Hi, I'd like us to build a six-axis robot arm for small metal shops, the kind that want one robot for welding, loading a lathe and moving parts. It stands on the floor and carries 10 kg, with the load's centre 100 mm ahead of the tool flange, at 1.45 m reach to the wrist centre. Allow 300 N downward at the flange for sharp moves. I want at least 140°/s on the three big axes and 200°/s on the wrist axes, 300° of turn about the base, and repeatability of ±0.1 mm. Keep it under 180 kg so a shop's small forklift can place it. It lives with dust and splashes, so IP54. If the mains fails, the arm must neither drop nor forget where it is.

It has to fit what customers already have. The tool flange is ISO 9409-1-40-4-M6. Our plinth takes four M16 anchors on a 274 mm square. The welders' wire feeder sits on top of the elbow on four M8 screws, 106 mm along the arm by 76 mm across, and they want air and a few signals there too. Our own cabinet supplies six 220 V servo drives, so leave that out.

We'll sell about 200 a year from the catalogue. The arm should cost us no more than €12,000 to build, without the cabinet. We're a machine shop with an assembly bench, and castings come from outside. Our machining centre takes parts up to about 600 mm long. Anything longer goes on the gantry, which only manages light cuts. There's no money for steel dies at this volume.

**Design reasoning**

**What full stretch asks of the joints**

I start with the arm straight out. I set the shoulder axis 170 mm ahead of the base axis, then a 600 mm upper arm, a 150 mm rise at the elbow and 660 mm to the wrist centre. That gives 170 + 600 + √(660² + 150²) = 1,447 mm. The tool flange is 100 mm further on.

The payload's centre is then 1.48 m from the shoulder axis, J2: 98 N × 1.48 m = 145 N m. I estimate 272 N m more for the arm's own weight, so J2 holds 417 N m all day. The 300 N case gives 300 × 1.377 + 272 = 685 N m for a moment. I also want 0.2 s ramps to full speed, which I estimate at 870, 1,040 and 310 N m on J1 to J3. J1 gets 0.3 s and 580 N m instead, to spare the shoulder's casting.

These figures choose the J2 reducer. The next size down in the cycloidal range is rated 412 N m, and holding alone would use it up. I take the RV-60N size, 600 N m rated, at 161:1. A 1.5 kW motor of 4.78 N m gives 4.78 × 161 × 0.8 = 616 N m, so the reducer sets the rating. At 159°/s the motor runs at 4,270 rpm, under its 5,000 limit. J3 holds 144 N m and gets a 245 N m unit, 149:1, with a 750 W motor.

Nine M12 screws of class 12.9 join J2's output to the upper arm: 9 × 55 kN × 0.15 × 50 mm = 3,700 N m by friction. A diamond pin only clocks the joint.

**Turning 300° with cables**

Cables looped round the outside of the base would be wrapped and snagged over 300°. I run them up the J1 axis, so the motor can't stand there. It stands 78 mm to one side and drives a hollow 32.5:1 reducer through 24- and 80-tooth gears of module 1.5. The reducer alone would give 4.78 × 32.5 × 0.8 = 124 N m; with the gears it is 108:1 and 414 N m. The same motor then serves J1 and J2, which helps the cost and leaves one spare to stock.

A steel pipe with a 43 mm bore takes the 20 mm arm harness and the four J1 and J2 leads. They twist between a clamp under the base's deck and one above the turntable, not at their plugs. The harness enters the upper arm on the J2 axis and leaves it on the J3 axis, so those joints twist it too.

**Iron below the elbow, aluminium beyond**

With 200 sets a year and no dies, the links are sand castings, milled where they mate. Base, turntable and upper arm are ductile iron. An aluminium upper arm of the same section would be lighter but bend 170/70 = 2.4 times as much. It would also have to hold a pressed-in stop pin. With iron the robot is estimated at 163 kg of the 180 allowed, so it stays unless the scales say otherwise. At its waist the arm is about 96 × 68 mm with 8 mm walls, and J2's full 1,150 N m peak puts under 25 MPa of bending stress there.

The upper arm is about 745 mm long and misses our machining centre. It is roughed on the gantry with small cutters, then its two reducer seats are jig-ground parallel and at their distance.

Elbow housing, forearm and wrist body are A356. Iron there would be 2.6 times as heavy for the same volume, all of it carried by J2.

Lids and plates are laser-cut steel, and most round parts are turned. Neither needs a die.

**A forearm that turns on two bearings**

J4 rolls the forearm through a hollow strain-wave unit, 50:1, with a 20:32 belt from a 150 W motor: 0.48 × 1.6 × 50 × 0.8 = 31 N m. The unit's own crossed-roller bearing allows 187 N m of tilt. The 300 N case gives 300 × 0.676 = 203 N m before any weight, so that bearing can't work alone. I add a 75 mm bore ball bearing 79 mm ahead of it. I estimate that a 0.2 s ramp of J2 tilts the forearm with 310 N m, which the two bearings take as a couple of 310/0.079 = 3.9 kN at most.

**Keeping the wrist short**

J5 carries 98 N × 0.2 m = 20 N m of payload. Its 100 W motor, 20:22 belt and 80:1 unit give 22 N m. A J6 motor in the wrist, in line with the flange, is 103 mm long where only 40 mm is free between J5's axis and the J6 reducer. Kept ahead of that axis, it would push the load out by 63 mm and ask 26 N m. So both 100 W motors lie across the forearm. J6 is driven by a 1:1 belt, a short shaft on the J5 axis, mitre gears and a 50:1 unit in the nose. The price is that moving J5 also turns J6's train, and the controller must correct for it.

The J5 unit makes the forearm 20 mm deeper on its far side. Small motors sit on slotted plates for belt tension.

**Stops, power loss and sealing**

J1 to J3 end on 16 mm tempered pins in polyurethane buffers, all standing in iron. A full-speed overrun bends the pin at 615 N m; with the blow at least 19 mm from its seat, that is 32 kN at most. The pin is then drawn by its thread and renewed.

Every motor has a spring brake. J5's is the tightest: 0.38 × 1.1 × 80 = 33 N m against about 21 with the wrist's own weight. The encoders count turns on two lithium cells, each with its own plug on the battery board. The board still needs a diode for each, not drawn yet, so that one can be changed while the other holds the count.

O-rings close the grease rooms, with a lip seal round the cable pipe. The turntable's lip hangs inside the base's rim as a labyrinth, and two holes drain the well behind it. Flat rubber gaskets seal the base's plates.

**Building and servicing it**

The J1 reducer goes under the turntable, and the pair is lowered onto the base and screwed from below. J1's motor, J2's reducer and motor and then the upper arm follow. Elbow and forearm are built on the bench and bolted on. The harness goes in after them with its plugs on, because every grommet, bush and gland is split. The wired connector plate draws out 160 mm for a change of cells. Two lifting eyes in the front feeder bosses lift the arm level.

**Check against the brief**

- Payload: met on J2 to J4 within the ratings at full reach, 417 of 600 N m on J2, 144 of 245 on J3 and, with the wrist's own weight, about 21 of 30 on J4. J5 isn't shown: 21 of 22 is a thin margin for an estimate, so the wrist's weight and the drive's losses must be measured, and a stronger motor fitted if they use it up. The reducer ratings need checking against the suppliers' sheets.
- Reach: met only as rounded; it is 1,447 mm, 3 mm short of 1,450. The forearm must grow by 4 mm unless the buyer agrees to the rounding.
- 300 N at the flange: met on joint torque, 685 of 1,150 N m peak on J2, 291 of 610 on J3, and about 30 on J4 and J5 against 73 and 56. The wrist reducers' own bearings are still to be checked against the suppliers' sheets.
- Speed: met in short moves, 159, 159 and 169°/s, then 280, 240 and 520°/s. All motors but J1's then run above their rated 3,000 rpm, where they can't give full torque continuously.
- Base turn: met, 340°.
- Repeatability: to be tested. The J1 gears have 0.2 mm of play, which is 0.2/60/32.5 × 1,447 = 0.15 mm at the wrist when approached from opposite sides. From one side, as ISO 9283 measures it, that play is taken up. From both, the reducers' lost motion comes on top, typically up to 1 arcminute, or 0.42 mm on J1 alone. Less play in the gears can't cure that, so programs must approach precise points from one side.
- Mass: 163 kg estimated against 180; to be weighed.
- IP54: to be tested.
- Power loss: to be tested. By the sums the brakes hold the payload, and each cell keeps the count for 2,400 mAh/0.4 mA = 6,000 h.
- Tool flange, plinth and feeder patterns, air and signals at the elbow, 220 V drives: met.
- €12,000: not costed; castings, bought units and our hours must be priced before release. Shared motors, catalogue reducers, sand castings and laser-cut plates serve it.

Weak spots remain. A 0.2 s J2 ramp at full reach and load asks about 66 N m of J5, over its 56 peak, so that ramp stretches to about 0.26 s. A wire feeder's weight isn't in any of these sums, and J2 has only 110 N m left in its 0.2 s ramp. The buyer has to name that weight, and the ramp must be stretched to suit. J1's ramps flex the foot of the shoulder rib; for a 0.2 s ramp I estimate ±90 MPa against a fatigue limit of 120. A factor of 1.33 is too little for a casting that drops the arm and its load if it cracks, so J1's drive is capped at 870 × 0.2/0.3 = 580 N m. The full-reach ramp then takes 0.3 s, and the foot should see ±60 MPa, half the limit. That stress is still to be measured, under the cap and before release. J4 to J6 have no hard stops, so J4 could be zeroed a turn out unless someone looks at its leads first. It needs a trailing stop that allows its 380°, which isn't in the model yet. Most of the side covers' counterbores break out on a slope and need deburring by hand.

design.py (build123d, millimetres) builds the pieces and their assembly, and ends with product, the parts list, where each made piece names the folder of its shop programs. Its other words: bodies: what moves as one, the first standing still; joins: how the copies of a body hold; joints: a tree, each at 0 in the pose drawn; flexible: thin and springy; couples: gears, screws, belts and cables; cables: drawn only; order: each copy with the way it comes from, and how far; show: about six seconds of the product at work; stands: false if it is held, hung or bolted down; mounted: what a wall, door or bench holds; in_place: wound, tied or threaded where it sits; yearly: how many are made in a year; spec: the ratings, loads, sizes and flows of such a product; drives: what moves each axis; tools: tool points with their payload; unit: two parts of one bought reducer or screw. Part 1 of 5:

FILE: design.py
"""Six-axis industrial arm: 10 kg at 1.45 m reach."""

import math
from bisect import bisect
from functools import cache
from itertools import accumulate
from typing import NamedTuple

from build123d import *


CUT = Mode.SUBTRACT
DRILL_POINT, LONG_DRILL_POINT = 140, 118
WAYS = {"+X": (1, 0, 0), "-X": (-1, 0, 0), "+Y": (0, 1, 0), "-Y": (0, -1, 0), "+Z": (0, 0, 1), "-Z": (0, 0, -1)}


def facing(way, x=0, y=0, z=0):
    """The plane through a point that looks along an axis."""
    return Plane((x, y, z), x_dir=(0, 1, 0) if "X" in way else (1, 0, 0), z_dir=WAYS[way])


def polar(r, angle):
    return (r * math.cos(math.radians(angle)), r * math.sin(math.radians(angle)))


def ring(count, pcd, start=0):
    return [polar(pcd / 2, start + k * 360 / count) for k in range(count)]


def corners(width, height):
    return [(i * width / 2, j * height / 2) for i, j in ((1, 1), (-1, 1), (-1, -1), (1, -1))]


def radial(x, y, z, angle, r):
    """The plane at radius r from an axis along Y, looking outward; the angle runs from +Z toward +X."""
    up, back = polar(1, angle)
    return Plane((x + back * r, y, z + up * r), x_dir=(0, 1, 0), z_dir=(back, 0, up))


class Holes(NamedTuple):
    """A hole pattern. The face looks out of the metal; kind is drill, flat (counterbore), tap or ream; mouth is the depth of its countersink."""
    face: Plane
    spots: list
    d: float
    depth: float
    kind: str = "drill"
    fine: float = 0
    point: float = DRILL_POINT
    mouth: float = 0

    @property
    def pitch(self):
        return self.fine or PITCH[self.d]

    @property
    def pilot(self):
        """Diameter and depth of the drill that goes first."""
        if self.kind == "tap":
            return round(self.d - self.pitch + 0.01, 1), self.depth + 3 * self.pitch
        return (self.d - 0.2, self.depth + 1) if self.kind == "ream" else (self.d, self.depth)

    def places(self, lift=0):
        return [self.face.location * Pos(x, y, lift) for x, y in self.spots]


class Seat(NamedTuple):
    """A machined bore with a flat floor. hole: what is already open in that floor; lead: its lead-in chamfer."""
    face: Plane
    d: float
    depth: float
    hole: float = 0
    lead: float = 0


class Notch(NamedTuple):
    """A milled slot with round ends, from its face's origin along x."""
    face: Plane
    length: float
    depth: float
    width: float


def zero_mark(face, angle, r, length, depth=3):
    """A slot for the zeroing gauge, from radius r outward. The gauge enters the slots of both links only at the axis's zero."""
    return Notch(Plane(face.location * Rot(0, 0, angle) * Pos(r, 0)), length, depth, ZERO_W)


class Motor(NamedTuple):
    """A flange-mounted AC servo motor with brake and absolute encoder; heights run from its flange face."""
    side: float
    flange: float
    pilot_d: float
    pilot_l: float
    screws: int
    pcd: float
    screw: int
    shaft_d: float
    shoulder: float
    shaft_l: float
    stator: float
    brake: float
    length: float
    encoder_d: float
    plug: float
    key: tuple

    @property
    def spots(self):
        return ring(self.screws, self.pcd, 45)


class Cycloid(NamedTuple):
    """A cycloidal reducer; heights run from the seat of its case toward its output face."""
    pilot_d: float
    pilot_l: float
    flange_d: float
    flange_t: float
    body_d: float
    out_d: float
    length: float
    case_spots: list
    case_screw: int
    out_pcd: float
    out_screw: int
    bore: float

    @property
    def out_spots(self):
        return [polar(self.out_pcd / 2, group + step) for group in (0, 120, 240) for step in (-27, 0, 27)]

    @property
    def dowel(self):
        return [(-self.out_pcd / 2, 0)]


# ---------------------------------------------------------------- Shop sizes
PITCH = {3: 0.5, 4: 0.7, 5: 0.8, 6: 1.0, 8: 1.25, 10: 1.5, 12: 1.75}
CLEAR = {3: 3.4, 4: 4.5, 5: 5.5, 6: 6.6, 8: 9, 10: 11, 12: 13.5}
HEAD = {3: 5.5, 4: 7, 5: 8.5, 6: 10, 8: 13, 10: 16, 12: 18}
KEY = {8: (2, 5), 19: (6, 12.3)}  # DIN 6885 keyway by shaft: width, floor from the axis
SERVO_KEY = (3, 5.4)  # of the standard 8 x 25 shaft of a 40 flange motor
PRESSURE_ANGLE = 20
SLIP, PRESS = 0.04, 0.012  # off a pilot; on a bearing journal (k6)
FLOAT = 0.5  # each reducer locates its shaft, so the outer ring of a second bearing slides in an H7 seat, with this much room
IRON_STOCK, ALLOY_STOCK, DRAFT = 3, 2, 1.2
DOWEL_D, DOWEL_L, SHORT_DOWEL_L, SHORT_DOWEL_GRIP = 6, 16, 10, 4
# The pilot centres each cycloidal output, and a diamond pin only clocks it: its lands bear across the radius, and along the radius its hole may lie 0.1 off.
DIAMOND_LAND, DIAMOND_WAIST = 1, 4.4
EDGE_BREAK, CAST_BEVEL = 0.5, 1  # round a machined face that a hand meets: milled, or what facing leaves of a cast bevel where no cutter gets round
ZERO_W = 5  # of the zeroing gauge and pin
# A buffer takes a stalled drive (15 kN at most) without a set in its pin. An overrun at full speed and load (260 J on J1, 230 on J2, 95 on J3) bends the tough
# pin, at 615 N m, by 24 degrees at most. Every pin stands in iron, and what strikes it bears no nearer to its seat than the lever below: 32 kN at most, which
# striker, tongue, lugs and bosses bear. The pin is then drawn by its thread and renewed.
STOP_PIN_D, STOP_PIN_GRIP, STOP_PIN_PRESS, BUFFER_D, BUFFER_L = 16, 32, 0.04, 32, 36
STOP_LEVER = 19
PULLER_TAP = Holes(facing("+Z", z=BUFFER_L), [(0, 0)], 8, 12, "tap")
CENTRE = [(0, 0)]

# ---------------------------------------------------------------- Axes
SHOULDER_X, SHOULDER_Z = -170, 390
ARM_L, ELBOW_RISE, FOREARM_L, FLANGE_L = 600, 150, 660, 100
LEAN, WRIST_BEND = 28, 73
UPPER_ARM = Location(Plane((SHOULDER_X, 0, SHOULDER_Z), x_dir=radial(0, 0, 0, LEAN, 1).z_dir, z_dir=(0, 1, 0)))
ELBOW = Pos((UPPER_ARM * Pos(ARM_L, 0, 0)).position)
FOREARM = ELBOW * Pos(-FOREARM_L, 0, ELBOW_RISE)
WRIST = FOREARM * Rot(0, -WRIST_BEND, 0)

# ---------------------------------------------------------------- Motors and reducers
MOTOR_1500 = Motor(110, 12, 95, 5, 4, 130, 8, 19, 6, 55, 130, 176, 215, 74, 13, KEY[19])
MOTOR_750 = Motor(80, 8, 70, 3, 4, 90, 5, 19, 4, 35, 84, 120, 146, 62, 10, KEY[19])
MOTOR_150 = Motor(40, 5, 30, 2.5, 2, 46, 4, 8, 2.5, 25, 66, 92, 112, 36, 8, SERVO_KEY)
MOTOR_100 = MOTOR_150._replace(stator=56, brake=84, length=103)
RV50C = Cycloid(182, 12, 222, 18, 182, 176, 64, ring(8, 204, 22.5), 8, 130, 10, 66)  # J1, hollow
RV60N = Cycloid(160, 11, 183, 18, 159, 140, 52, ring(16, 171, 11.25), 6, 100, 12, 34)  # J2
RV25N = Cycloid(113, 11, 133, 16, 112, 94, 48, ring(16, 123, 11.25), 5, 70, 8, 34)  # J3
INPUT_GEAR_REACH = 30  # past the motor shaft
END_SCREWS, END_SCREW_HEAD = ring(4, 99, -55), (10, 5)  # of the large motors' end covers

# ---------------------------------------------------------------- Cables and their clamps
HARNESS_D, POWER_LEAD_D, ENCODER_LEAD_D = 20, 11, 5
PIPE_LEADS = [(0, 9.5, HARNESS_D), (14.5, -0.5, POWER_LEAD_D), (-4, -7, ENCODER_LEAD_D), (7, -12.5, POWER_LEAD_D), (-4, -16, ENCODER_LEAD_D)]  # place and size: arm harness, J1's leads, J2's
CLAMP_H, CLAMP_T, CLAMP_W, CLAMP_L, CLAMP_SPOTS = 26, 2, 16, 54, [(-22, 0), (22, 0)]  # a hat, square inside, over a slit rubber insert
INSERT_SQUEEZE = 0.6
INSERT_LEADS = [(0, 0, HARNESS_D), (-5, 5, POWER_LEAD_D), (3.5, 9, ENCODER_LEAD_D), (5, -5, POWER_LEAD_D), (9, 3.5, ENCODER_LEAD_D)]  # the same five; the harness has an insert of its own
GLAND_THREAD, LEAD_GLAND_THREAD, GLAND_PITCH, GLAND_NUT_T = 32, 20, 1.5, 5  # glands, bushes and their nuts are split, and the plugs pass their holes
WRIST_LEADS, WRIST_LEAD_GAP = [(-1, -1, 4), (1, 1, 3.5), (-1, 1, 4), (1, -1, 3.5)], 6  # corner and size: J5 power and encoder, J6 likewise
LOOPS = [(66, 30), (74, 16), (36, 48), (60, 26), (36, 54)]  # the same five, nested under the deck: radius of the bend up into the pipe, and lowest height

# ---------------------------------------------------------------- Base
FOOT, FOOT_Z, PAD, PAD_H, MID_PAD = 322, 18, 64, 3, (96, 16)
DRUM_D, DRUM_Z, DRUM_WALL = 342, 195, 12
BOX_X, BOX_W, BOX_Z0, BOX_Z1 = 237, 232, 11, 138
BOX_MID = (BOX_Z0 + BOX_Z1) / 2
STOP_BOSS_X, STOP_BOSS_W, STOP_BOSS_Z = 200, 140, 168
J1_STOP_X, J1_STOP_Z, J1_STOP_PAD, J1_STOP_NOTCH = 192, 150, 38, 64  # the pin stands in a notch of the boss
DECK_Z0, DECK_Z1, DECK_HOLE, FLOOR_HOLE = 86, 105, 80, 272
J1_SEAT_Z = 165
J1_OUT_Z = J1_SEAT_Z - RV50C.length
FLOOR_PLATE_D, FLOOR_PLATE_T, FLOOR_PLATE_Z = 298, 2, 7
ANCHOR_FACES = Holes(facing("+Z", z=FOOT_Z), corners(274, 274), 33, 3, "flat")  # DIN 974-1, for ISO 7089 washers
ANCHORS = Holes(ANCHOR_FACES.face.offset(-ANCHOR_FACES.depth), ANCHOR_FACES.spots, 18, FOOT_Z, mouth=EDGE_BREAK)  # for M16 anchor bolts
FOOT_DOWELS = Holes(facing("-Z"), [(108, 149), (108, -149)], 10, FOOT_Z + 3, "ream")
FLOOR_SEAT = Seat(facing("-Z", z=PAD_H), FLOOR_PLATE_D + 2, FLOOR_PLATE_Z - PAD_H, FLOOR_HOLE)
FLOOR_LEAD = PAD_H + EDGE_BREAK  # the rebate's lead-in, from the sole of the feet
FLOOR_TAPS = Holes(facing("-Z", z=FLOOR_PLATE_Z), ring(6, 286, 30), 4, 12, "tap")
DECK_SEAT = Seat(facing("+Z", z=DECK_Z1), RV50C.out_d, DECK_Z1 - J1_OUT_Z, DECK_HOLE, 1)
DECK_HOLES = Holes(facing("+Z", z=J1_OUT_Z), RV50C.out_spots, CLEAR[10], 16)
DECK_FACES = Holes(facing("-Z", z=DECK_Z0), RV50C.out_spots, 18, 2, "flat")
DECK_DOWEL = Holes(facing("+Z", z=J1_OUT_Z), RV50C.dowel, DOWEL_D, DOWEL_L / 2, "ream")
DECK_TAPS = Holes(facing("+Z", z=DECK_Z1), ring(6, 240), 8, DECK_Z1 - DECK_Z0 + 3, "tap")  # for lifting eyes and the fixture, then plugged
J1_STOP_HOLE = Holes(facing("+Z", J1_STOP_X, 0, J1_STOP_Z), CENTRE, STOP_PIN_D, STOP_PIN_GRIP, "ream")
DRUM_SIDE = lambda angle, z: Plane((*polar(DRUM_D / 2 - 1, angle), z), z_dir=(*polar(1, angle), 0))
DRAINS = [Holes(DRUM_SIDE(a, DECK_Z1 + 5.5), CENTRE, 10, 26, mouth=1.2) for a in (75, 135)]  # from the well round the reducer
DECK_RING, OUTLET_RING = (160, 2), (10, 2)  # bore and cord of the O-rings under the J1 output
OUTLET_R, OUTLET_ANGLE, OUTLET_Z = 68, 165, 93.5  # J1's grease leaves through the reducer's output and the deck
OUTLET_DROP = Holes(DECK_HOLES.face, [polar(OUTLET_R, OUTLET_ANGLE)], 8, J1_OUT_Z - OUTLET_Z)
OUTLET_RING_SEAT = OUTLET_DROP._replace(d=14.2, depth=0.8 * OUTLET_RING[1], kind="flat")
OUTLET_TAP = Holes(DRUM_SIDE(OUTLET_ANGLE, OUTLET_Z), CENTRE, 10, 14, "tap", mouth=0.8)
OUTLET_WAY = OUTLET_TAP._replace(d=OUTLET_TAP.pilot[0], depth=DRUM_D / 2 - 1 - OUTLET_R, kind="drill", point=LONG_DRILL_POINT, mouth=0)
DECK_CLAMP_TAPS = [Holes(Plane((x, y, DECK_Z0), x_dir=(0, 1, 0), z_dir=(0, 0, -1)), CLAMP_SPOTS, 4, 8, "tap") for x, y in ((20, 108), (40, -100))]  # harness, and the J1 and J2 leads
BASE_ZERO = Holes(facing("+Z", z=DRUM_Z), [polar(162, 105)], ZERO_W, 10, "ream")  # for the zeroing pin
EARTH_FACE = Holes(facing("-Z", 100, -40, DECK_Z0), CENTRE, 18, DECK_FACES.depth, "flat")  # left bare
EARTH_TAP = Holes(EARTH_FACE.face.offset(-EARTH_FACE.depth), CENTRE, 5, 9, "tap")
PANEL = facing("+X", BOX_X, 0, BOX_MID)
PANEL_MOUTH = (BOX_W - 2 * DRUM_WALL - 2, BOX_Z1 - BOX_Z0 - 2 * DRUM_WALL, 8)  # width, height, corner
PANEL_TAPS = Holes(PANEL, corners(190, 115) + corners(64, 115), 5, 11, "tap")

# ---------------------------------------------------------------- Connector plate and battery board
PANEL_W, PANEL_H, PANEL_T = 228, 126, 4
GASKET_T, GASKET_GAP = 1, 0.8  # free, and squeezed
PANEL_OUT = facing("+Z", z=PANEL_T)
POWER_AT, POWER_WINDOW, POWER_SCREWS, POWER_DEPTH = (25, -27), (112, 36), corners(130, 32), 34  # size 24B heavy-duty socket
POWER_FLANGE, POWER_FLANGE_T = (140, 43, 4), 3.2
POWER_MODULES, MODULE_PITCH = [(3, 6, 1.6), (2, 6, 1.6), (2, 4, 2.5), (2, 4, 2.5), (2, 2, 4), (2, 2, 4)], 16  # columns, rows, pin: user, brakes, J3 to J6, J1, J2
SIGNAL_AT, AIR_AT = (-72, -32), (-72, 28)
BOARD_AT, BOARD_W, BOARD_H, BOARD_T, BOARD_SPOTS, STANDOFF_L = (60, 24), 64, 38, 1.6, corners(56, 30), 12
BOARD_PLUGS, PLUG_H = [(-20, -7), (-20, 7), (20, 0)], 8  # from each cell, and to the signal socket
CELLS_AT, CELL_D, CELL_L, CELL_GAP, HOLDER_SCREWS = (-18, 24), 14.5, 50, 22, [(0, -16), (0, 16)]
SOCKET_THREAD, USER_THREAD, AIR_THREAD = 20, 16, 12
POWER_TAPS = Holes(PANEL_OUT, [(POWER_AT[0] + x, POWER_AT[1] + y) for x, y in POWER_SCREWS], 4, PANEL_T + 2, "tap")
SIGNAL_TAP = Holes(PANEL_OUT, [SIGNAL_AT], SOCKET_THREAD, PANEL_T + 2, "tap", 1)
AIR_TAP = Holes(PANEL_OUT, [AIR_AT], AIR_THREAD, PANEL_T + 2, "tap", 1)
HOLDER_TAPS = Holes(PANEL_OUT, [(CELLS_AT[0] + x, CELLS_AT[1] + y) for x, y in HOLDER_SCREWS], 3, PANEL_T + 2, "tap")
STANDOFF_HOLES = Holes(PANEL_OUT, [(BOARD_AT[0] + x, BOARD_AT[1] + y) for x, y in BOARD_SPOTS], 4.2, PANEL_T + 1)

# ---------------------------------------------------------------- J1 gears and cable pipe
J1_MODULE, PINION_TEETH, WHEEL_TEETH, GEAR_BACKLASH = 1.5, 24, 80, 0.1
J1_MOTOR_Y, J1_MOTOR_Z = J1_MODULE * (PINION_TEETH + WHEEL_TEETH) / 2, 263
GEAR_Z, GEAR_W, ROOF_Z = 188, 16, 208
J1_BEARING, J1_SEAL = (60, 78, 10), (48, 62, 8)  # bore, outside, width
PINION_L, PINION_HUB = J1_MOTOR_Z - MOTOR_1500.shoulder - GEAR_Z, 31
WHEEL_BORE, WHEEL_PILOT, WHEEL_PILOT_L, WHEEL_SHOULDER, WHEEL_FLANGE = 51, 58, 4, 64, 90
WHEEL_HOLES = Holes(facing("+Z", z=GEAR_W), ring(6, 78), CLEAR[5], GEAR_W + 1)
WHEEL_SINKS = Holes(facing("+Z", z=GEAR_W), WHEEL_HOLES.spots, 10, 6, "flat")
END_WASHER_D, END_WASHER_T = 28, 3
PIPE_D, PIPE_BORE, PIPE_L, PIPE_FLANGE_D, PIPE_FLANGE_T = J1_SEAL[0], 43, 127, 74, 4
PIPE_HOLES = Holes(facing("-Z", z=-PIPE_FLANGE_T), ring(4, 64, 45), CLEAR[4], PIPE_FLANGE_T + 1)

# ---------------------------------------------------------------- Turntable
DISC_D, DISC_Z0, DISC_Z1 = 364, 197, 208
HUB_D, GEAR_CASE_D, GEAR_CASE_Z, PIPE_BOSS_D, PIPE_BOSS_Z = 230, 160, 218, 96, 237
LIP_D, LIP_T, LIP_Z = 306, 6, 187  # hangs inside the drum's rim, as a labyrinth
J1_PAD, J1_PAD_T, PINION_ROOM = 111, 13, 56
RING_D, RING_W, RECESS_D, RECESS_Y = 197, 120, 182, -14
J2_MOTOR_Y, J2_SEAT_Y, J2_PAD, J2_GREASE_D = -18, 26, 118, 112
SHOULDER_OUTLINE = [(-160, DISC_Z1 - 1), (-75, DISC_Z1 - 1), (-75, SHOULDER_Z), (-241, 323), (-162, 246)]
SHOULDER_BLEND = 6  # at its foot
WEB_POCKET = [(-148, 214), (-88, 214), (-88, 345), (-215, 315), (-152, 250)]
RIB_FOOT_R = 20  # J1 twists the shoulder to and fro, so the front rib thickens toward its foot and runs out into the pocket's floor
WEB_T, WEB_HOLE_X, WEB_HOLE_Z, WEB_HOLE_D = 12, -128, 252, 38
SKIRT_D, SKIRT_T, FAR_SKIRT_Z = 210, 10, 312
FAR_SKIRT_R = 10  # where the far rib runs out into the J1 motor's pad
SKIRT_EDGE = [(-75, 402), (-65, 372), (-50, 343), (-28, 313), (-6, 292), (15, 276), (37, 264), (65, 258)]
STRIKER_X, STRIKER_D, STRIKER_L, STRIKER_Z = -J1_STOP_X, 19, 28, 172
STRIKER_ROOT_X, STRIKER_ROOT_W = -170, 110  # where its ear runs into the disc
J2_STOP_R, J2_STOP_ANGLES, STOP_BOSS_D, STOP_LUG_W, STOP_LUG_L = 107, (117, -138), 32, 80, 60  # on the far side, where the front lug stands proud of the ring
J2_INLET_X, J2_INLET_Z, J2_GREASE_Y, J2_INLET_PAD = 68, 80, 1, (26, 24, 4)  # from the J2 axis
J2_INLET_BAY = 24  # where the inlet meets the grease room
HARNESS_WAY, J2_LEAD_WAY = (-80, 30, 287), (-81.5, -30, 304)  # holes in the shoulder rib
HARNESS_WAY_D, LEAD_WAY_D, LEAD_BORE, RIB_T = 42, 34, 26, 13
SHOULDER_NEAR = lambda y: facing("-Y", SHOULDER_X, y, SHOULDER_Z)
SHOULDER_FAR = lambda y: facing("+Y", SHOULDER_X, y, SHOULDER_Z)
J1_CASE_SEAT = Seat(facing("-Z", z=J1_SEAT_Z), RV50C.pilot_d, RV50C.pilot_l + 2, RV50C.pilot_d - 2 * IRON_STOCK, 1)
J1_CASE_TAPS = Holes(J1_CASE_SEAT.face, RV50C.case_spots, 8, 20, "tap")
GROMMET_D, GROMMET_T, GROMMET_RIM, GROMMET_COLLAR = 52, 7, (58, 2.5), (44.5, 5.5)  # the collar lines the hole in the lead bracket
GROMMET_SEAT = Seat(facing("+Z", z=PIPE_BOSS_Z), GROMMET_D, 10, GROMMET_D - 2 * IRON_STOCK)
J1_BEARING_SEAT = Seat(facing("-Z", z=ROOF_Z), J1_BEARING[1], J1_BEARING[2] + FLOAT, GROMMET_SEAT.hole, 0.5)
J1_RELIEF = Seat(J1_BEARING_SEAT.face.offset(-J1_BEARING_SEAT.depth), 73, 1, GROMMET_SEAT.hole)  # clears the inner ring
J1_SEAL_SEAT = Seat(J1_RELIEF.face.offset(-J1_RELIEF.depth), J1_SEAL[1], J1_SEAL[2] + 0.5, GROMMET_SEAT.hole, 0.5)
MOTOR_RING = (MOTOR_1500.pilot_d, 2)  # bore and cord: it lies round the pilot, in a recess of the casting, and the motor's plain flange squeezes it by a fifth
J1_RING_SEAT = Seat(facing("+Z", 0, J1_MOTOR_Y, J1_MOTOR_Z), MOTOR_RING[0] + 2.5 * MOTOR_RING[1], 0.8 * MOTOR_RING[1], PINION_ROOM)
J1_MOTOR_SEAT = Seat(J1_RING_SEAT.face.offset(-J1_RING_SEAT.depth), MOTOR_1500.pilot_d, MOTOR_1500.pilot_l + 1 - J1_RING_SEAT.depth, PINION_ROOM, 0.3)
J1_MOTOR_TAPS = Holes(J1_RING_SEAT.face, MOTOR_1500.spots, 8, J1_PAD_T + 3, "tap")
J2_RING_SEAT = J1_RING_SEAT._replace(face=SHOULDER_NEAR(J2_MOTOR_Y), hole=MOTOR_1500.pilot_d - 2 * IRON_STOCK)
J2_MOTOR_SEAT = Seat(J2_RING_SEAT.face.offset(-J2_RING_SEAT.depth), MOTOR_1500.pilot_d, 16 - J2_RING_SEAT.depth, J2_RING_SEAT.hole, 0.3)
J2_MOTOR_TAPS = Holes(J2_RING_SEAT.face, MOTOR_1500.spots, 8, 15, "tap")
J2_FLANGE_ROOM = Seat(SHOULDER_FAR(RING_W / 2), RV60N.flange_d + 2, RING_W / 2 - J2_SEAT_Y, RV60N.pilot_d - 2 * IRON_STOCK)
J2_CASE_SEAT = Seat(SHOULDER_FAR(J2_SEAT_Y), RV60N.pilot_d, RV60N.pilot_l + 1, J2_GREASE_D, 0.5)
J2_CASE_TAPS = Holes(J2_CASE_SEAT.face, RV60N.case_spots, 6, 14, "tap")
J2_STOP_HOLES = Holes(SHOULDER_FAR(RING_W / 2), [polar(J2_STOP_R, a - 90) for a in J2_STOP_ANGLES], STOP_PIN_D, STOP_PIN_GRIP, "ream")
J1_GREASE = Holes(facing("+Z", z=GEAR_CASE_Z), [polar(62, -25), polar(62, -125)], 8, 13, "tap")  # inlet and vent
J2_GREASE = [Holes(face, CENTRE, 8, 10, "tap") for face in (facing("+Z", SHOULDER_X + J2_INLET_X, J2_GREASE_Y, SHOULDER_Z + J2_INLET_Z), radial(SHOULDER_X, J2_GREASE_Y, SHOULDER_Z, -90, RING_D / 2))]
J2_GREASE_WAYS = [plug._replace(d=6.8, depth=depth, kind="drill") for plug, depth in zip(J2_GREASE, (J2_INLET_Z - 4, (RING_D - J2_GREASE_D) / 2 + 4))]
LIFT_BOSS_Z = DISC_Z1 + 3
LIFT_TAPS = Holes(facing("+Z", z=LIFT_BOSS_Z), [polar(136, -90 + a) for a in (-23, 0, 23)], 8, 17, "tap")  # hold the arm to its transport bracket; it is lifted by the elbow's bosses
HOOD_X, HOOD_D, HOOD_H, HOOD_WALL = 67, 336, 43, 4
HOOD_SECTION = [(132, 0), (116, 27), (94, HOOD_H)]  # half width and height
HOOD_SPOTS = [(133, 83), (133, -83)]
HOOD_HOLES = Holes(facing("-Z"), HOOD_SPOTS, CLEAR[5], HOOD_H + 1)
HOOD_FACES = Holes(facing("+Z", z=HOOD_H), HOOD_SPOTS, 10, 1.5, "flat")  # DIN 974-1
HOOD_TAPS = Holes(facing("+Z", z=DISC_Z1), HOOD_SPOTS, 5, 13, "tap")
TABLE_CLAMP_TAPS = Holes(facing("+Z", -90, 128, DISC_Z1), CLAMP_SPOTS, 4, 13, "tap")
TABLE_ZERO = Holes(facing("+Z", z=DISC_Z1), BASE_ZERO.spots, ZERO_W, DISC_Z1 - DISC_Z0 + 1, "ream")
RING_ZERO = zero_mark(J2_FLANGE_ROOM.face, 180, J2_FLANGE_ROOM.d / 2 - 3, 12)
RING_LABEL = Notch(facing("+Z", SHOULDER_X - 7, 42, SHOULDER_Z + RING_D / 2), 14, 1.5, 8)  # a recess on top of the ring
SKIRT_TAP = Holes(Plane((*polar(SKIRT_D / 2 + 1, -80), 258), z_dir=(*polar(1, -80), 0)), CENTRE, 4, SKIRT_T + 5, "tap")  # for a user's cable clip

# ---------------------------------------------------------------- Lead bracket: its foot keeps the grommet in, and its upright carries the clamp of the J1 and J2 leads
KEEPER_Z, KEEPER_T, KEEPER_HOLE, KEEPER_FOOT = PIPE_BOSS_Z + 0.8 * GROMMET_RIM[1], 3, GROMMET_COLLAR[0] + 0.5, (-35, -44, 29)  # the foot's front, near and far edge
KEEPER_TAPS, KEEPER_BOSS_D = Holes(facing("+Z", z=KEEPER_Z), [(-18, -36), (18, -36)], 5, 10, "tap"), 15
UPRIGHT_X, UPRIGHT_Y, LEAD_CLAMP_Z = 32, -11, 306
UPRIGHT_TOP = LEAD_CLAMP_Z + CLAMP_W / 2 + 2
LEAD_CLAMP_TAPS = Holes(Plane((UPRIGHT_X, UPRIGHT_Y, LEAD_CLAMP_Z - KEEPER_Z), x_dir=WAYS["-Y"], z_dir=WAYS["-X"]), CLAMP_SPOTS, 4, KEEPER_T + 2, "tap")

# ---------------------------------------------------------------- Upper arm: x from J2 to J3, y to the rear, z away from the shoulder
ARM_MID, ARM_FACE, ARM_WALL, ARM_FULLNESS = 174, 216, 8, 7
ARM_ROWS = [  # x, front, rear, near side, far side
    (0, -77, 76, 118, 204), (60, -75, 67, 127, 205), (120, -71, 53, 139, 208), (195, -67, 42, 143, 211), (290, -62, 34, 144, 212),
    (390, -60, 37, 138, 211), (470, -60, 45, 126, 208), (540, -59, 53, 114, 205), (600, -57, 57, 110, 204)]
ROOT_D, HEAD_D, ARM_MOUTHS, ARM_FLOOR, ARM_PILOT = 165, 126, (124, 100), 16, 8
J3_SEAT_Y = 44
ROOT_Z, HEAD_Z = J2_SEAT_Y + RV60N.length, J3_SEAT_Y + RV25N.length  # where the reducers' outputs bear
ARM_RECESS_D, ARM_RECESS = 36, 10  # round the reducer's hollow
ROOT_SEAT = Seat(facing("-Z", z=ROOT_Z - ARM_PILOT), RV60N.out_d, ARM_PILOT, ARM_RECESS_D, 1)
HEAD_SEAT = Seat(facing("-Z", ARM_L, 0, HEAD_Z - ARM_PILOT), RV25N.out_d, ARM_PILOT, ARM_RECESS_D, 1)
ARM_ENDS = ((0, ROOT_Z, RV60N), (ARM_L, HEAD_Z, RV25N))
ARM_HOLES = [Holes(facing("-Z", x, 0, z), unit.out_spots, CLEAR[unit.out_screw], ARM_FLOOR + 1) for x, z, unit in ARM_ENDS]
ARM_SINKS = [Holes(facing("+Z", x, 0, z + ARM_FLOOR + 3), unit.out_spots, HEAD[unit.out_screw] + 1.5, 5, "flat") for x, z, unit in ARM_ENDS]
HUB_SIDE = lambda x, z, r: Plane((x + polar(r, 60)[0], polar(r, 60)[1], z + 6.5), z_dir=(*polar(1, 60), 0))
VENT_RADII = (ROOT_D / 2 - 2, HEAD_D / 2 - 1.5)
ARM_VENTS = [Holes(HUB_SIDE(x, z, r), CENTRE, 8, 11, "tap") for (x, z, _), r in zip(ARM_ENDS, VENT_RADII)]  # grease outlets, to the outside
ARM_VENT_WAYS = [plug._replace(d=6, depth=r - ARM_RECESS_D / 2 + 2, kind="drill") for plug, r in zip(ARM_VENTS, VENT_RADII)]
ARM_FIXTURE_TAPS = [Holes(facing("+Z", x, 0, z + ARM_FLOOR), CENTRE, 6, ARM_FLOOR - ARM_RECESS + 2, "tap") for x, z, _ in ARM_ENDS]  # for the fixture, then plugged
ARM_ZEROS = [zero_mark(ROOT_SEAT.face, 90, 74, 11), zero_mark(HEAD_SEAT.face, -90, 55, 11)]
ARM_EARTH_FACE = Holes(facing("+Z", *polar(33, -60), ROOT_Z + ARM_FLOOR), CENTRE, 14, 2, "flat")  # left bare
ARM_EARTH_TAP = Holes(ARM_EARTH_FACE.face.offset(-ARM_EARTH_FACE.depth), CENTRE, 5, 8.5, "tap")
ARM_DOWELS = [Holes(facing("-Z", x, 0, z), unit.dowel, DOWEL_D, DOWEL_L / 2, "ream") for x, z, unit in ARM_ENDS]
LID_T, LID_DS = 4, [mouth + 22 for mouth in ARM_MOUTHS]  # at the root and at the head
LID_TAPS = [Holes(facing("+Z", x, 0, ARM_FACE), ring(4, d - 10, 45), 4, 9, "tap") for (x, _, _), d in zip(ARM_ENDS, LID_DS)]
HATCH_X, HATCH_Y, HATCH_L, HATCH_W, HATCH_MOUTH = 300, -14, 130, 70, (96, 58)
HATCH_TAPS = Holes(facing("+Z", HATCH_X, HATCH_Y, ARM_FACE), corners(114, 36), 4, 8, "tap")
HATCH_CLAMP_TAPS = Holes(facing("+Z", z=LID_T), [(y, x) for x, y in CLAMP_SPOTS], 4, LID_T + 2, "tap")
# The J2 stop block is a saddle on a cast tongue. Its flanks are relieved from the knee on, so the blow always passes through a leg into the tongue, and not into the screws.
BLOCK_X, BLOCK_W, BLOCK_T, BLOCK_H, BLOCK_LEG, BLOCK_KNEE, BLOCK_RELIEF, BLOCK_SPOTS = 101, 42, 16, 10, 14, 3, 22, [(0, -8), (0, 8)]
TONGUE_W, TONGUE_PLAY, TONGUE_WEB = 32, 0.1, 24
BLOCK_TAPS = Holes(facing("-Z", BLOCK_X, 0, RING_W / 2 + STOP_LEVER - BLOCK_KNEE), BLOCK_SPOTS, 6, 15, "tap")
BLOCK_SINKS = Holes(facing("+Z", z=BLOCK_H), BLOCK_SPOTS, 10.5, 6, "flat")
BLOCK_HOLES = Holes(BLOCK_SINKS.face, BLOCK_SPOTS, CLEAR[6], BLOCK_H + 1)
J3_STOP_R, J3_PIN_ANGLE, J3_PIN_Z, J3_POST_D = 83, 186, 102, 38  # the J3 stop pin stands in a post beside the head
J3_POST = Plane(Pos(ARM_L) * Rot(0, 0, J3_PIN_ANGLE) * Pos(J3_STOP_R))  # x points away from the J3 axis
J3_STOP_HOLE = Holes(facing("-Z", *J3_POST.offset(J3_PIN_Z).origin), CENTRE, STOP_PIN_D, STOP_PIN_GRIP + 1, point=LONG_DRILL_POINT)  # reamed to its end

# ---------------------------------------------------------------- Elbow housing, about the J3 axis
BARREL_D, BARREL_Z, BARREL_X0, BARREL_X1, BARREL_WALL = 150, 132, -127, 66, 6
BARREL_NOSE_D, BARREL_FRONT = 112, -121
J3_RING_D, J3_RING_Y, J3_STEP_D, J3_STEP_Y, J3_NECK_D, J3_NECK_Y = 163, 58, 152, -22, 142, -50
J3_MOTOR_Y, J3_TUNNEL_D, J3_GREASE_D = 14, 112, 78
CAN_D, CAN_T, CAN_LAP, CAN_L, CAN_TAPER, CAN_END_D = 128, 2, 12, 100, 50, 98
CAN_SPIGOT = CAN_D - 2 * CAN_T - 0.4
GUSSET = [(-108, 72), (-86, -12), (-40, -12), (-40, 72)]
GUSSET_POCKET = [(-95, 55), (-80, -3), (-50, -3), (-30, 55)]
GUSSET_W = (36, 50)  # to the near and the far side
FEEDER_Z, FEEDER_BOSS_D = 207, 17
FEEDER_TAPS = Holes(facing("+Z", -41, 0, FEEDER_Z), corners(106, 76), 8, 16, "tap", mouth=EDGE_BREAK)  # for a wire feeder; two DIN 580 eyes in the front pair lift the robot level
SERVICE, SERVICE_W, SERVICE_H, SERVICE_T = facing("-Y", -39, -76, 137), 78, 72, 4
SERVICE_MOUTH = (50, 54, 6)  # width, height, corner
SERVICE_TAPS = Holes(SERVICE, corners(66, 60), 3, 7, "tap")
USER_TAP = Holes(facing("+Z", z=SERVICE_T), [(-13, 16)], USER_THREAD, SERVICE_T + 2, "tap", 1)
ELBOW_AIR_TAP = Holes(USER_TAP.face, [(13, -12)], AIR_THREAD, SERVICE_T + 2, "tap", 1)
GLAND_BOSS_D = 48
ELBOW_GLAND_TAP = Holes(facing("+Y", -10, 77, 160), CENTRE, GLAND_THREAD, 28, "tap", GLAND_PITCH)
J3_LUGS, J3_LUG_SPAN, J3_LUG_RADII, J3_LUG_Y = (279, 383), 36, (71, 92), J3_PIN_Z - STOP_LEVER  # their faces meet the arm's buffer, and take the blow as pressure only
J3_LEAD_WAY, J3_LEAD_WAY_D = (28, -30), 26  # x and y of the hole from the barrel to the J3 motor
LEAD_BLOCK_X, LEAD_BLOCK_W = 10, 74  # between barrel and neck, round that hole
BULKHEAD_X, J4_SEAT_X, J4_OUT_X, POST_X = -58, -70, -100, -32
J4_BEARING = (75, 95, 10)
J4_FLANGE_D, J4_FLANGE_T, J4_PILOT_D, J4_OUT_D, J4_INPUT_D, J4_BORE = 90, 12, 54, 70, 28, 21  # size 20 strain wave unit
J4_FRONT = lambda x: facing("-X", x, 0, ELBOW_RISE)
J4_HOUSING_SEAT = Seat(J4_FRONT(BARREL_X0), J4_BEARING[1], J4_SEAT_X - J4_FLANGE_T + 1 - BARREL_X0, J4_FLANGE_D - 3, 0.5)
J4_FLANGE_ROOM = Seat(J4_FRONT(BARREL_X0), J4_FLANGE_D + 1, J4_SEAT_X - BARREL_X0, J4_PILOT_D - 2 * ALLOY_STOCK)
J4_CASE_SEAT = Seat(J4_FRONT(J4_SEAT_X), J4_PILOT_D, BULKHEAD_X - J4_SEAT_X + 1, J4_PILOT_D - 2 * ALLOY_STOCK, 0.5)
J4_CASE_TAPS = Holes(J4_CASE_SEAT.face, ring(8, 81, 22.5), 4, 14, "tap")
J4_DRAIN = Holes(facing("-Y", -101, -74, 152), CENTRE, 8, 10, "tap")  # opened to look for leaks: the J4 unit is sealed and keeps its own grease
J4_DRAIN_WAY = J4_DRAIN._replace(d=6.8, depth=30, kind="drill")
BRACKET_TAPS = Holes(facing("-X", BARREL_FRONT, 0, 90), [(-30, 0), (30, 0)], 6, 12, "tap")
CAN_SHOULDER = facing("-Y", y=J3_NECK_Y)
J3_MOTOR_ROOM = Seat(facing("-Y", y=J3_MOTOR_Y - ALLOY_STOCK), J3_TUNNEL_D - 4, ALLOY_STOCK, MOTOR_750.pilot_d - 2 * ALLOY_STOCK)
J3_MOTOR_SEAT = Seat(facing("-Y", y=J3_MOTOR_Y), MOTOR_750.pilot_d, 11, MOTOR_750.pilot_d - 2 * ALLOY_STOCK, 0.5)
J3_MOTOR_TAPS = Holes(J3_MOTOR_SEAT.face, MOTOR_750.spots, 5, 10, "tap")
J3_MOTOR_RING, J3_GROOVE_W = (74, 1.5), 2  # bore and cord; its groove is in the casting, under the motor's plain flange
J3_FLANGE_ROOM = Seat(facing("+Y", y=J3_RING_Y), RV25N.flange_d + 3, J3_RING_Y - J3_SEAT_Y, RV25N.pilot_d - 2 * ALLOY_STOCK)
J3_CASE_SEAT = Seat(facing("+Y", y=J3_SEAT_Y), RV25N.pilot_d, RV25N.pilot_l + 1, J3_GREASE_D, 0.5)
J3_CASE_TAPS = Holes(J3_CASE_SEAT.face, RV25N.case_spots, 5, 16, "tap")
ELBOW_ZERO = zero_mark(J3_FLANGE_ROOM.face, 0, 65, 20)
J3_GREASE = [Holes(radial(0, 26, 0, a, J3_RING_D / 2 - 0.5), CENTRE, 8, 10, "tap", mouth=0.7) for a in (90, 180)]
J3_GREASE_WAYS = [plug._replace(d=6.8, depth=44, kind="drill", mouth=0) for plug in J3_GREASE]
CAN_ANGLES = (90, 180, 270)
CAN_TAPS = [Holes(radial(0, J3_NECK_Y - CAN_LAP / 2, 0, a, CAN_D / 2 - CAN_T), CENTRE, 3, 7, "tap") for a in CAN_ANGLES]
CAP_SECTION = [(BARREL_D - 1, 0), (BARREL_D - 2, 8, 12), (92, 38, 14), (66, 41), (0, 41)]
CAP_WALL, CAP_PCD, CAP_GRIP, CAP_NOTCH = 4, 134, 6, 9
CAP_SPOTS = ring(4, CAP_PCD)
CAP_TAPS = Holes(facing("+X", BARREL_X1, 0, BARREL_Z), CAP_SPOTS, 4, 12, "tap")
CAP_HOLES = Holes(facing("-Z"), CAP_SPOTS, CLEAR[4], CAP_GRIP + 1)
CAP_PRY = Notch(facing("-Y", BARREL_X1 - 6, -BARREL_D / 2, BARREL_Z), 12, 4, 8)  # in line with the cap's near notch
JUNCTION_TAPS = Holes(facing("+X", POST_X, 0, 181), [(-20, 0), (20, 0)], 4, 10, "tap")

# ---------------------------------------------------------------- Plug bracket under the elbow's cap, about the J4 axis
BRACKET_W, BRACKET_H, BRACKET_UP, BRACKET_T, POST_L = 90, 64, 5, 2, 70
POST_SPOTS = [(x, JUNCTION_TAPS.face.origin.Z - ELBOW_RISE) for x, _ in JUNCTION_TAPS.spots]
PLUG_COLUMN, PLUG_ROWS, PLUG_ENDS, PLUG_PLAY = 32, (-16, -3, 10, 23), (-12, 14), 0.3  # a row for each of J3 to J6
POWER_PLUGS, ENCODER_PLUG = [(19, 12), *[(11, 9)] * 3], (13, 9)  # width and height; the small ones pass the J4 sleeve

# ---------------------------------------------------------------- Belt drives, HTD 5M x 9
BELT_PITCH, BELT_W, BELT_T, BELT_TOOTH, PITCH_LINE = 5, 9, 1.7, 2.06, 0.57
PULLEY_W = 11
GROOVE_R, GROOVE_DEPTH, GROOVE_FLARE, GROOVE_TIP_R, TOOTH_W = 1.6, 2.2, 7, 0.5, 3.05  # the HTD 5M groove, and the belt's tooth
MOTOR_TEETH, J4_TEETH, J5_TEETH = 20, 32, 22
J4_CENTRES, J5_CENTRES, J6_CENTRES = 56.7, 157.5, 265  # for belts of 245, 420 and 630
GUIDE_D, GUIDE_T, PULLEY_RIM = 38, 1.5, 4
PULLEY_OUT = 8  # from a motor's flange to its pulley
J4_HUB_D, J4_HUB_L = 40, 7
J4_GUIDE_D = J4_PILOT_D - 1  # the pulley's flange, which goes in through the reducer's seat
J4_SET_TAPS = [Holes(Plane((*polar(J4_HUB_D / 2, a), -GUIDE_T - J4_HUB_L / 2), z_dir=(*polar(1, a), 0)), CENTRE, 4, 8, "tap") for a in (0, 90)]
PLATE_L, PLATE_W, PLATE_R, PLATE_T, PLATE_SPOTS, PLATE_TRAVEL = 42, 72, 18, 4, [(0, -30), (0, 30)], 6
PLATE_TAPS = Holes(facing("+Z"), MOTOR_100.spots, 4, PLATE_T + 2, "tap")
J4_MOTOR = Plane((POST_X + PLATE_T, 0, ELBOW_RISE - J4_CENTRES), x_dir=(0, 0, 1), z_dir=(1, 0, 0))
J4_PLATE_TAPS = Holes(J4_MOTOR.offset(-PLATE_T), PLATE_SPOTS, 5, 12, "tap")

# ---------------------------------------------------------------- J4 shaft, from the reducer's face forward
# 300 N at the flange and the forearm's weight tilt it with 250 N m, a 0.2 s ramp of J2 with 310. The reducer's crossed roller and the ball bearing
# 79 ahead of it share that as a couple, of 4 kN at most, and the crossed roller keeps about 120 of its 187 N m.
COLLAR_D, COLLAR_Z0, COLLAR_Z1 = 104, 29, 83
COLLAR_SHAFT_D, COLLAR_FLANGE_D, COLLAR_FLANGE_T, COLLAR_BORE, COLLAR_PILOT, COLLAR_FLOOR = 73, 100, 14, 62, 68, 10
J4_BEARING_Z = COLLAR_Z1 - COLLAR_FLANGE_T - 1 - J4_BEARING[2]
HOUSING_Z0, HOUSING_FLANGE_T, HOUSING_MOUTH, HOUSING_BORE = J4_OUT_X - J4_SEAT_X + J4_FLANGE_T, 6, 73, 89  # it is clamped with the reducer's flange
HOUSING_HOLES = Holes(facing("-Z", z=HOUSING_Z0), J4_CASE_TAPS.spots, CLEAR[4], HOUSING_FLANGE_T + 1)
HOUSING_DRAIN = Holes(facing("-X", -J4_BEARING[1] / 2, ELBOW_RISE - J4_DRAIN.face.origin.Z, J4_OUT_X - J4_DRAIN.face.origin.X), CENTRE, J4_DRAIN_WAY.d, 4)
HOUSING_ZERO = zero_mark(facing("+Z", z=COLLAR_Z1 - 1), 90, 47, 9, 5)
SLEEVE_D, SLEEVE_BORE, SLEEVE_L, SLEEVE_FLANGE = 20, 17, 66, (30, 3)
COLLAR_HOLES = Holes(facing("-Z"), ring(8, 50, 22.5), CLEAR[4], COLLAR_FLOOR + 1)
COLLAR_TAPS = Holes(facing("+Z", z=COLLAR_Z1), ring(12, 90, 15), 5, COLLAR_FLANGE_T + 2, "tap")
COLLAR_DOWEL = Holes(COLLAR_TAPS.face, [(43, 0)], DOWEL_D, DOWEL_L / 2, "ream")

# ---------------------------------------------------------------- Forearm, about the wrist centre
FORK_L, FORK_H, FORK_GAP, FORK_WALL = 297, 106, 72, 6
NEAR_Y, FAR_Y = 55, 75  # of the covers' faces: the far side houses the J5 reducer
NECK_D, NECK_WALL, NECK_FLANGE_T = 77, 7, 12
NECK_X = FOREARM_L + J4_OUT_X - COLLAR_Z1
CROTCH = [(113, 60), (70, 12)]
POCKET_Y, WINDOW_H, PLATE_DEPTH = 42, 46, 11
NEAR_LEDGE, FAR_LEDGE = NEAR_Y - PLATE_DEPTH, FAR_Y - PLATE_DEPTH  # where the motor plates lie
COVER_H, COVER_SIDE, COVER_TOP, COVER_WALL, COVER_GRIP = 21, 11, 78, 4, 9
COVER_R = 45.5
COVER_SPOTS = [polar(COVER_R, a) for a in range(45, 360, 45)]
TAIL_SPOTS = [(190, COVER_R), (190, -COVER_R), *[(FORK_L + x, z) for x, z in (polar(COVER_R, 45), polar(COVER_R, -45))]]  # far cover
TIE_SPOTS = [(214, 0), (326, 0)]  # near cover, from inside
NEAR_COVER_TAPS = Holes(facing("-Y", y=-NEAR_Y), COVER_SPOTS, 4, 13, "tap")
FAR_COVER_TAPS = Holes(facing("+Y", y=FAR_Y), COVER_SPOTS + TAIL_SPOTS, 4, 13, "tap")
TIE_HOLES = Holes(NEAR_COVER_TAPS.face, TIE_SPOTS, CLEAR[4], 21)
TIE_SINKS = Holes(facing("+Y", y=-FORK_GAP / 2), TIE_SPOTS, 8, 2, "flat")
TIE_TAPS = Holes(facing("-Z"), TIE_SPOTS, 4, 10, "tap")
LABELS, LABEL_L, LABEL_W, LABEL_Z = [(x, y) for x in (161, 268) for y in (-36, 36)], 25, 6, 51.5  # the recesses' floors; their walls lie at 45 degrees
NECK_SEAT = Seat(facing("+X", NECK_X), COLLAR_PILOT, 4, NECK_D - 2 * NECK_WALL, 0.5)
NECK_HOLES = Holes(NECK_SEAT.face, COLLAR_TAPS.spots, CLEAR[5], NECK_FLANGE_T + 2)
NECK_DOWEL = Holes(NECK_SEAT.face, COLLAR_DOWEL.spots, DOWEL_D, DOWEL_L / 2, "ream")

NECK_ZERO = zero_mark(NECK_SEAT.face, -90, COLLAR_D / 2 - 1, 6, 6)
CHEEK_ZERO = zero_mark(facing("+Z", z=FORK_H / 2), 90, FORK_GAP / 2 - 3, 8, 4)
CLIP_TAP = Holes(facing("-Y", TIE_SPOTS[0][0], -POCKET_Y, 16), CENTRE, 4, POCKET_Y - FORK_GAP / 2 + 2, "tap")
CLIP_BORE, CLIP_T, CLIP_W, CLIP_REACH = 10, 2, 12, 14
J5_FLANGE_D, J5_FLANGE_T, J5_PILOT_D, J5_OUT_D, J5_LENGTH = 79, 8, 62, 48, 45  # size 17 strain wave unit, cup type
J5_OUT_Y, J5_SEAT_Y = 26, 52
J5_BEARING, BEVEL_BEARING = (35, 55, 10), (8, 22, 7)
J5_FLANGE_ROOM = Seat(facing("+Y", y=J5_SEAT_Y + ALLOY_STOCK), J5_FLANGE_D + 2, ALLOY_STOCK, J5_PILOT_D - 2 * ALLOY_STOCK)
FLANGE_WALLS = [Seat(taps.face, J5_FLANGE_ROOM.d, abs(taps.face.origin.Y) - floor - ALLOY_STOCK, J5_FLANGE_ROOM.d - 2 * ALLOY_STOCK)  # over the cartridge and the J5 unit
                for taps, floor in ((NEAR_COVER_TAPS, NEAR_LEDGE), (FAR_COVER_TAPS, J5_SEAT_Y))]
CHEEK_PAD_D, CHEEK_PAD_X = 99, 56  # stock inside each cheek, milled off wherever the wrist passes
J5_CASE_SEAT = Seat(facing("+Y", y=J5_SEAT_Y), J5_PILOT_D, J5_SEAT_Y - FORK_GAP / 2 + 2, J5_FLANGE_ROOM.hole, 0.5)
J5_CASE_TAPS = Holes(J5_CASE_SEAT.face, ring(8, 71, 22.5), 4, 11, "tap")
CARTRIDGE_D, CARTRIDGE_T, CARTRIDGE_L, CARTRIDGE_LIP = 78, 4, 9, (51.5, 1.5)  # it draws the J5 bearing off, and bares the trunnion's screws
CARTRIDGE_ROOM = J5_FLANGE_ROOM._replace(face=facing("-Y", y=-NEAR_LEDGE - ALLOY_STOCK))
CARTRIDGE_SEAT = J5_CASE_SEAT._replace(face=facing("-Y", y=-NEAR_LEDGE), depth=CARTRIDGE_L + 1)
CARTRIDGE_TAPS = Holes(CARTRIDGE_SEAT.face, ring(4, 70, 45), 3, CARTRIDGE_L, "tap")
CARTRIDGE_HOLES = Holes(facing("+Z", z=CARTRIDGE_T), CARTRIDGE_TAPS.spots, CLEAR[3], CARTRIDGE_T + 1)
JACKING_TAPS = Holes(CARTRIDGE_HOLES.face, ring(2, 70), 3, CARTRIDGE_T + 1, "tap")
J5_MOTOR, J6_MOTOR = facing("-Y", J5_CENTRES, FAR_LEDGE), facing("+Y", J6_CENTRES, -NEAR_LEDGE)
WRIST_PLATE_TAPS = [Holes(facing(way, *motor.origin), PLATE_SPOTS, 5, 11, "tap") for way, motor in (("+Y", J5_MOTOR), ("-Y", J6_MOTOR))]

# ---------------------------------------------------------------- Wrist, about its centre; the nose points along -x
WRIST_W, WRIST_DISC_D, WRIST_HUB_D, NOSE_D, NOSE_L = 68, 101, 72, 66, 74
WRIST_ROOM, WRIST_FLOOR_Y, TRUNNION_Y = 36, 18, -28
J6_FLANGE_D, J6_PILOT_D, J6_PILOT_L, J6_FLANGE_T, J6_OUT_D, J6_OUT_Z = 73, 56, 34, 8, 55, 16  # housed size 14 strain wave unit, with eight M4 on 65
NOSE_LAND, NOSE_FLARE = 13, 7  # the nose's end swells from 66 to that unit's flange, to hold its screws
TRUNNION_D, TRUNNION_T, TRUNNION_L, TRUNNION_STEP = 53, 5, 23, 9
WRIST_CLEARANCE = Seat(facing("+Y", y=WRIST_W / 2), J5_PILOT_D + 2, 5)
WRIST_OUT_SEAT = Seat(facing("+Y", y=WRIST_W / 2 - 5), J5_OUT_D, WRIST_W / 2 - 5 - J5_OUT_Y, 0, 0.5)
WRIST_OUT_HOLES = Holes(facing("+Y", y=J5_OUT_Y), ring(6, 26, 30), CLEAR[4], 6)
WRIST_OUT_SINKS = Holes(facing("-Y", y=WRIST_FLOOR_Y), WRIST_OUT_HOLES.spots, 7.5, 3, "flat")
TRUNNION_SEAT = Seat(facing("-Y", y=-WRIST_W / 2), TRUNNION_D, WRIST_W / 2 + TRUNNION_Y, WRIST_ROOM, 0.5)
WRIST_DOWELS = Holes(WRIST_OUT_HOLES.face, ring(2, 34), DOWEL_D, SHORT_DOWEL_GRIP, "ream")
TRUNNION_RING, J5_RING = (WRIST_ROOM, 1.5), (42, 1.5)  # bore and cord of the O-rings that close the mitre gears' room
TRUNNION_RING_SEAT = Seat(facing("-Y", y=TRUNNION_Y), WRIST_ROOM + 1.6 * TRUNNION_RING[1], 3.2, WRIST_ROOM, 0.5)
TRUNNION_TAPS = Holes(facing("-Y", y=TRUNNION_Y), ring(6, 45, 30), 3, 8, "tap")
NOSE_SEAT = Seat(facing("-X", -NOSE_L), J6_PILOT_D, J6_PILOT_L + 1, WRIST_ROOM, 0.5)
NOSE_TAPS = Holes(NOSE_SEAT.face, ring(8, 65, 22.5), 4, 10, "tap")
WRIST_GREASE = Holes(radial(0, 10, 0, WRIST_BEND, WRIST_DISC_D / 2), CENTRE, 6, 9, "tap")
WRIST_GREASE_WAY = WRIST_GREASE._replace(d=5, depth=33, kind="drill")
DISC_ZERO = zero_mark(WRIST_CLEARANCE.face, -90, WRIST_DISC_D / 2 - 2, 7, 7)
NOSE_ZERO = zero_mark(NOSE_SEAT.face, 90, J6_FLANGE_D / 2, 4, 5)
TRUNNION_HOLES = Holes(facing("-Z"), TRUNNION_TAPS.spots, CLEAR[3], TRUNNION_T + 1)
MITRE_MODULE, MITRE_TEETH, MITRE_FACE, MITRE_TOE, MITRE_BACK = 1.5, 20, 6, 11.7, 27
SPACER_D, SPACER_BORE, SPACER_L, KEY_L = 11, 8.2, 7, 8
GEAR_WASHER_D, GEAR_WASHER_T = 12, 2.5  # stiff enough to pass the screw's preload on to the gear
BEVEL_END = MITRE_BACK + 2 * BEVEL_BEARING[2] + SPACER_L  # outer face of the second bearing
PULLEY_SEAT, PULLEY_SHAFT_L = NEAR_LEDGE + PULLEY_OUT, GUIDE_T + PULLEY_W - 0.5  # where the J6 train's pulley bears, from the wrist's middle; the shaft in a driven pulley
J5_PULLEY_Z = FAR_LEDGE + PULLEY_OUT - J5_SEAT_Y  # where J5's bears, from the reducer's seat
BEVEL_SHAFT_ENDS = (MITRE_TOE + 0.5, PULLEY_SEAT + PULLEY_SHAFT_L)
BEVEL_KEYS = (MITRE_TOE + 7, PULLEY_SEAT + GUIDE_T + PULLEY_W / 2)
BEVEL_TAPS = [Holes(facing(way, z=z), CENTRE, 3, 10, "tap") for way, z in zip(("-Z", "+Z"), BEVEL_SHAFT_ENDS)]
TOOL_D, TOOL_T, TOOL_RECESS = 50, FLANGE_L - NOSE_L - J6_OUT_Z, (25, 6.5)  # ISO 9409-1-40-4-M6
TOOL_PILOT, TOOL_MOUTH = 22, 0.3
TOOL_TAPS = Holes(facing("+Z", z=TOOL_T), ring(4, 40, 45), 6, TOOL_T + 2, "tap", mouth=TOOL_MOUTH)
TOOL_DOWEL = Holes(TOOL_TAPS.face, [(20, 0)], DOWEL_D, TOOL_T + 1, "ream", mouth=TOOL_MOUTH)
TOOL_HOLES = Holes(TOOL_TAPS.face, ring(8, 35, 22.5), CLEAR[3], TOOL_T + 1)
TOOL_SINKS = Holes(TOOL_TAPS.face, TOOL_HOLES.spots, 6, 3.5, "flat", mouth=TOOL_MOUTH)
TOOL_ZERO = zero_mark(TOOL_TAPS.face, 90, TOOL_D / 2, 4)


# ================================================================ Features
def rounded_outline(points, on=Plane.XY):
    """A sketch through corners (x, y) or (x, y, radius)."""
    with BuildSketch(on) as outline:
        Polygon(*[p[:2] for p in points], align=None)
        for x, y, radius in (p for p in points if len(p) == 3):
            fillet(outline.vertices().sort_by_distance((x, y, 0))[0], radius)
    return outline.sketch


def turn(section, on=Plane.XY, mode=Mode.ADD):
    """Revolves a section of corners (diameter, height) or (diameter, height, radius) about the plane's normal."""
    half = rounded_outline([(d / 2, *rest) for d, *rest in section], Plane(on.origin, x_dir=on.x_dir, z_dir=-on.y_dir))
    revolve(half, Axis(on.origin, on.z_dir), mode=mode)


def boss(on, d, z0, z1, mode=Mode.ADD, draft=0):
    """A round boss or hole along the plane's normal, d across at z0."""
    turn([(0, z0), (d, z0), (d - 2 * abs(z1 - z0) * math.tan(math.radians(draft)), z1), (0, z1)], on, mode)


def pad(on, width, height, radius, z0, z1, mode=Mode.ADD, draft=0):
    """A rectangular pad or pocket along the plane's normal, of that size at z0."""
    with BuildSketch(Plane(on.origin + on.z_dir * z0, on.x_dir, on.z_dir * math.copysign(1, z1 - z0))) as outline:
        RectangleRounded(width, height, radius) if radius else Rectangle(width, height)
    extrude(outline.sketch, abs(z1 - z0), taper=draft, mode=mode)


def drill(*patterns):
    """Cuts hole patterns: threads at their major diameter, each drilled hole with its point."""
    for holes in patterns:
        pilot_d, pilot_depth = holes.pilot
        point = 0 if holes.kind == "flat" else pilot_d / 2 / math.tan(math.radians(holes.point / 2))
        section = [(0, 0), (holes.d + 2 * holes.mouth, 0), (holes.d, -holes.mouth), (holes.d, -holes.depth), (pilot_d, -holes.depth), (pilot_d, -pilot_depth), (0, -pilot_depth - point)]
        with BuildPart() as tool:
            turn(list(dict.fromkeys(section)))
        add([place * tool.part for place in holes.places()], mode=CUT)


def bore(*seats):
    for seat in seats:
        mouth = [(seat.d + 2 * seat.lead, 0), (seat.d, -seat.lead)] if seat.lead else [(seat.d, 0)]
        turn([(0, 0), *mouth, (seat.d, -seat.depth), (0, -seat.depth)], seat.face, CUT)


def core(seat, stock):
    """The cast hole for a seat, with stock on its wall and floor."""
    boss(seat.face, seat.d - 2 * stock, stock + 1, stock - seat.depth, CUT)


def skim(on, width, height=None):
    """Faces off the stock above a plane, within a circle or a rectangle."""
    pad(on, width, height, 0, 0, 5, CUT) if height else boss(on, width, 0, 5, CUT)


def slot(*notches):
    for notch in notches:
        with BuildSketch(notch.face.offset(-notch.depth)) as outline:
            SlotCenterPoint((notch.length / 2, 0), (notch.length, 0), notch.width)
        extrude(outline.sketch, notch.depth + 2, mode=CUT)


def ring_groove(on, bore_d, cord, width=0):
    """A face groove for an O-ring: it is squeezed by a fifth."""
    inner, outer = (bore_d + cord + side * (width or 1.3 * cord) for side in (-1, 1))
    turn([(inner, 0), (outer, 0), (outer, -0.8 * cord), (inner, -0.8 * cord)], on, CUT)


def keyway(key, z0, z1):
    width, floor = key
    pad(facing("+Z", floor / 2), floor, width, 0, z0, z1, CUT)


def seams(part, test):
    """The edges whose bounding box passes a test."""
    return [edge for edge in part.edges() if test(edge.bounding_box())]


def level(part, axis, value):
    """The edges that lie in the plane where a coordinate (X, Y or Z) has that value."""
    return ShapeList(seams(part, lambda box: abs(getattr(box.min, axis) - value) < 0.01 and abs(getattr(box.max, axis) - value) < 0.01))


def face_outline(part, on):
    """The outline of the face that lies in a plane, about the plane's origin."""
    outlines = [face.outer_wire() for face in part.faces().filter_by(on) if abs(on.to_local_coords(face.center()).Z) < 0.01]
    return min(outlines, key=lambda outline: (outline.bounding_box().center() - on.origin).length)


def break_edges(part, *planes, size=EDGE_BREAK):
    chamfer([edge for on in planes for edge in face_outline(part, on).edges()], size)


def half_gap(r, module, teeth, backlash=0):
    """Half the angle of an involute tooth gap at radius r, in degrees."""
    alpha, pitch_r = math.radians(PRESSURE_ANGLE), module * teeth / 2
    roll = math.acos(min(1, pitch_r * math.cos(alpha) / r))
    thickness = module * math.pi / 2 - backlash
    return math.degrees(math.pi / teeth - thickness / 2 / pitch_r - math.tan(alpha) + alpha + math.tan(roll) - roll)
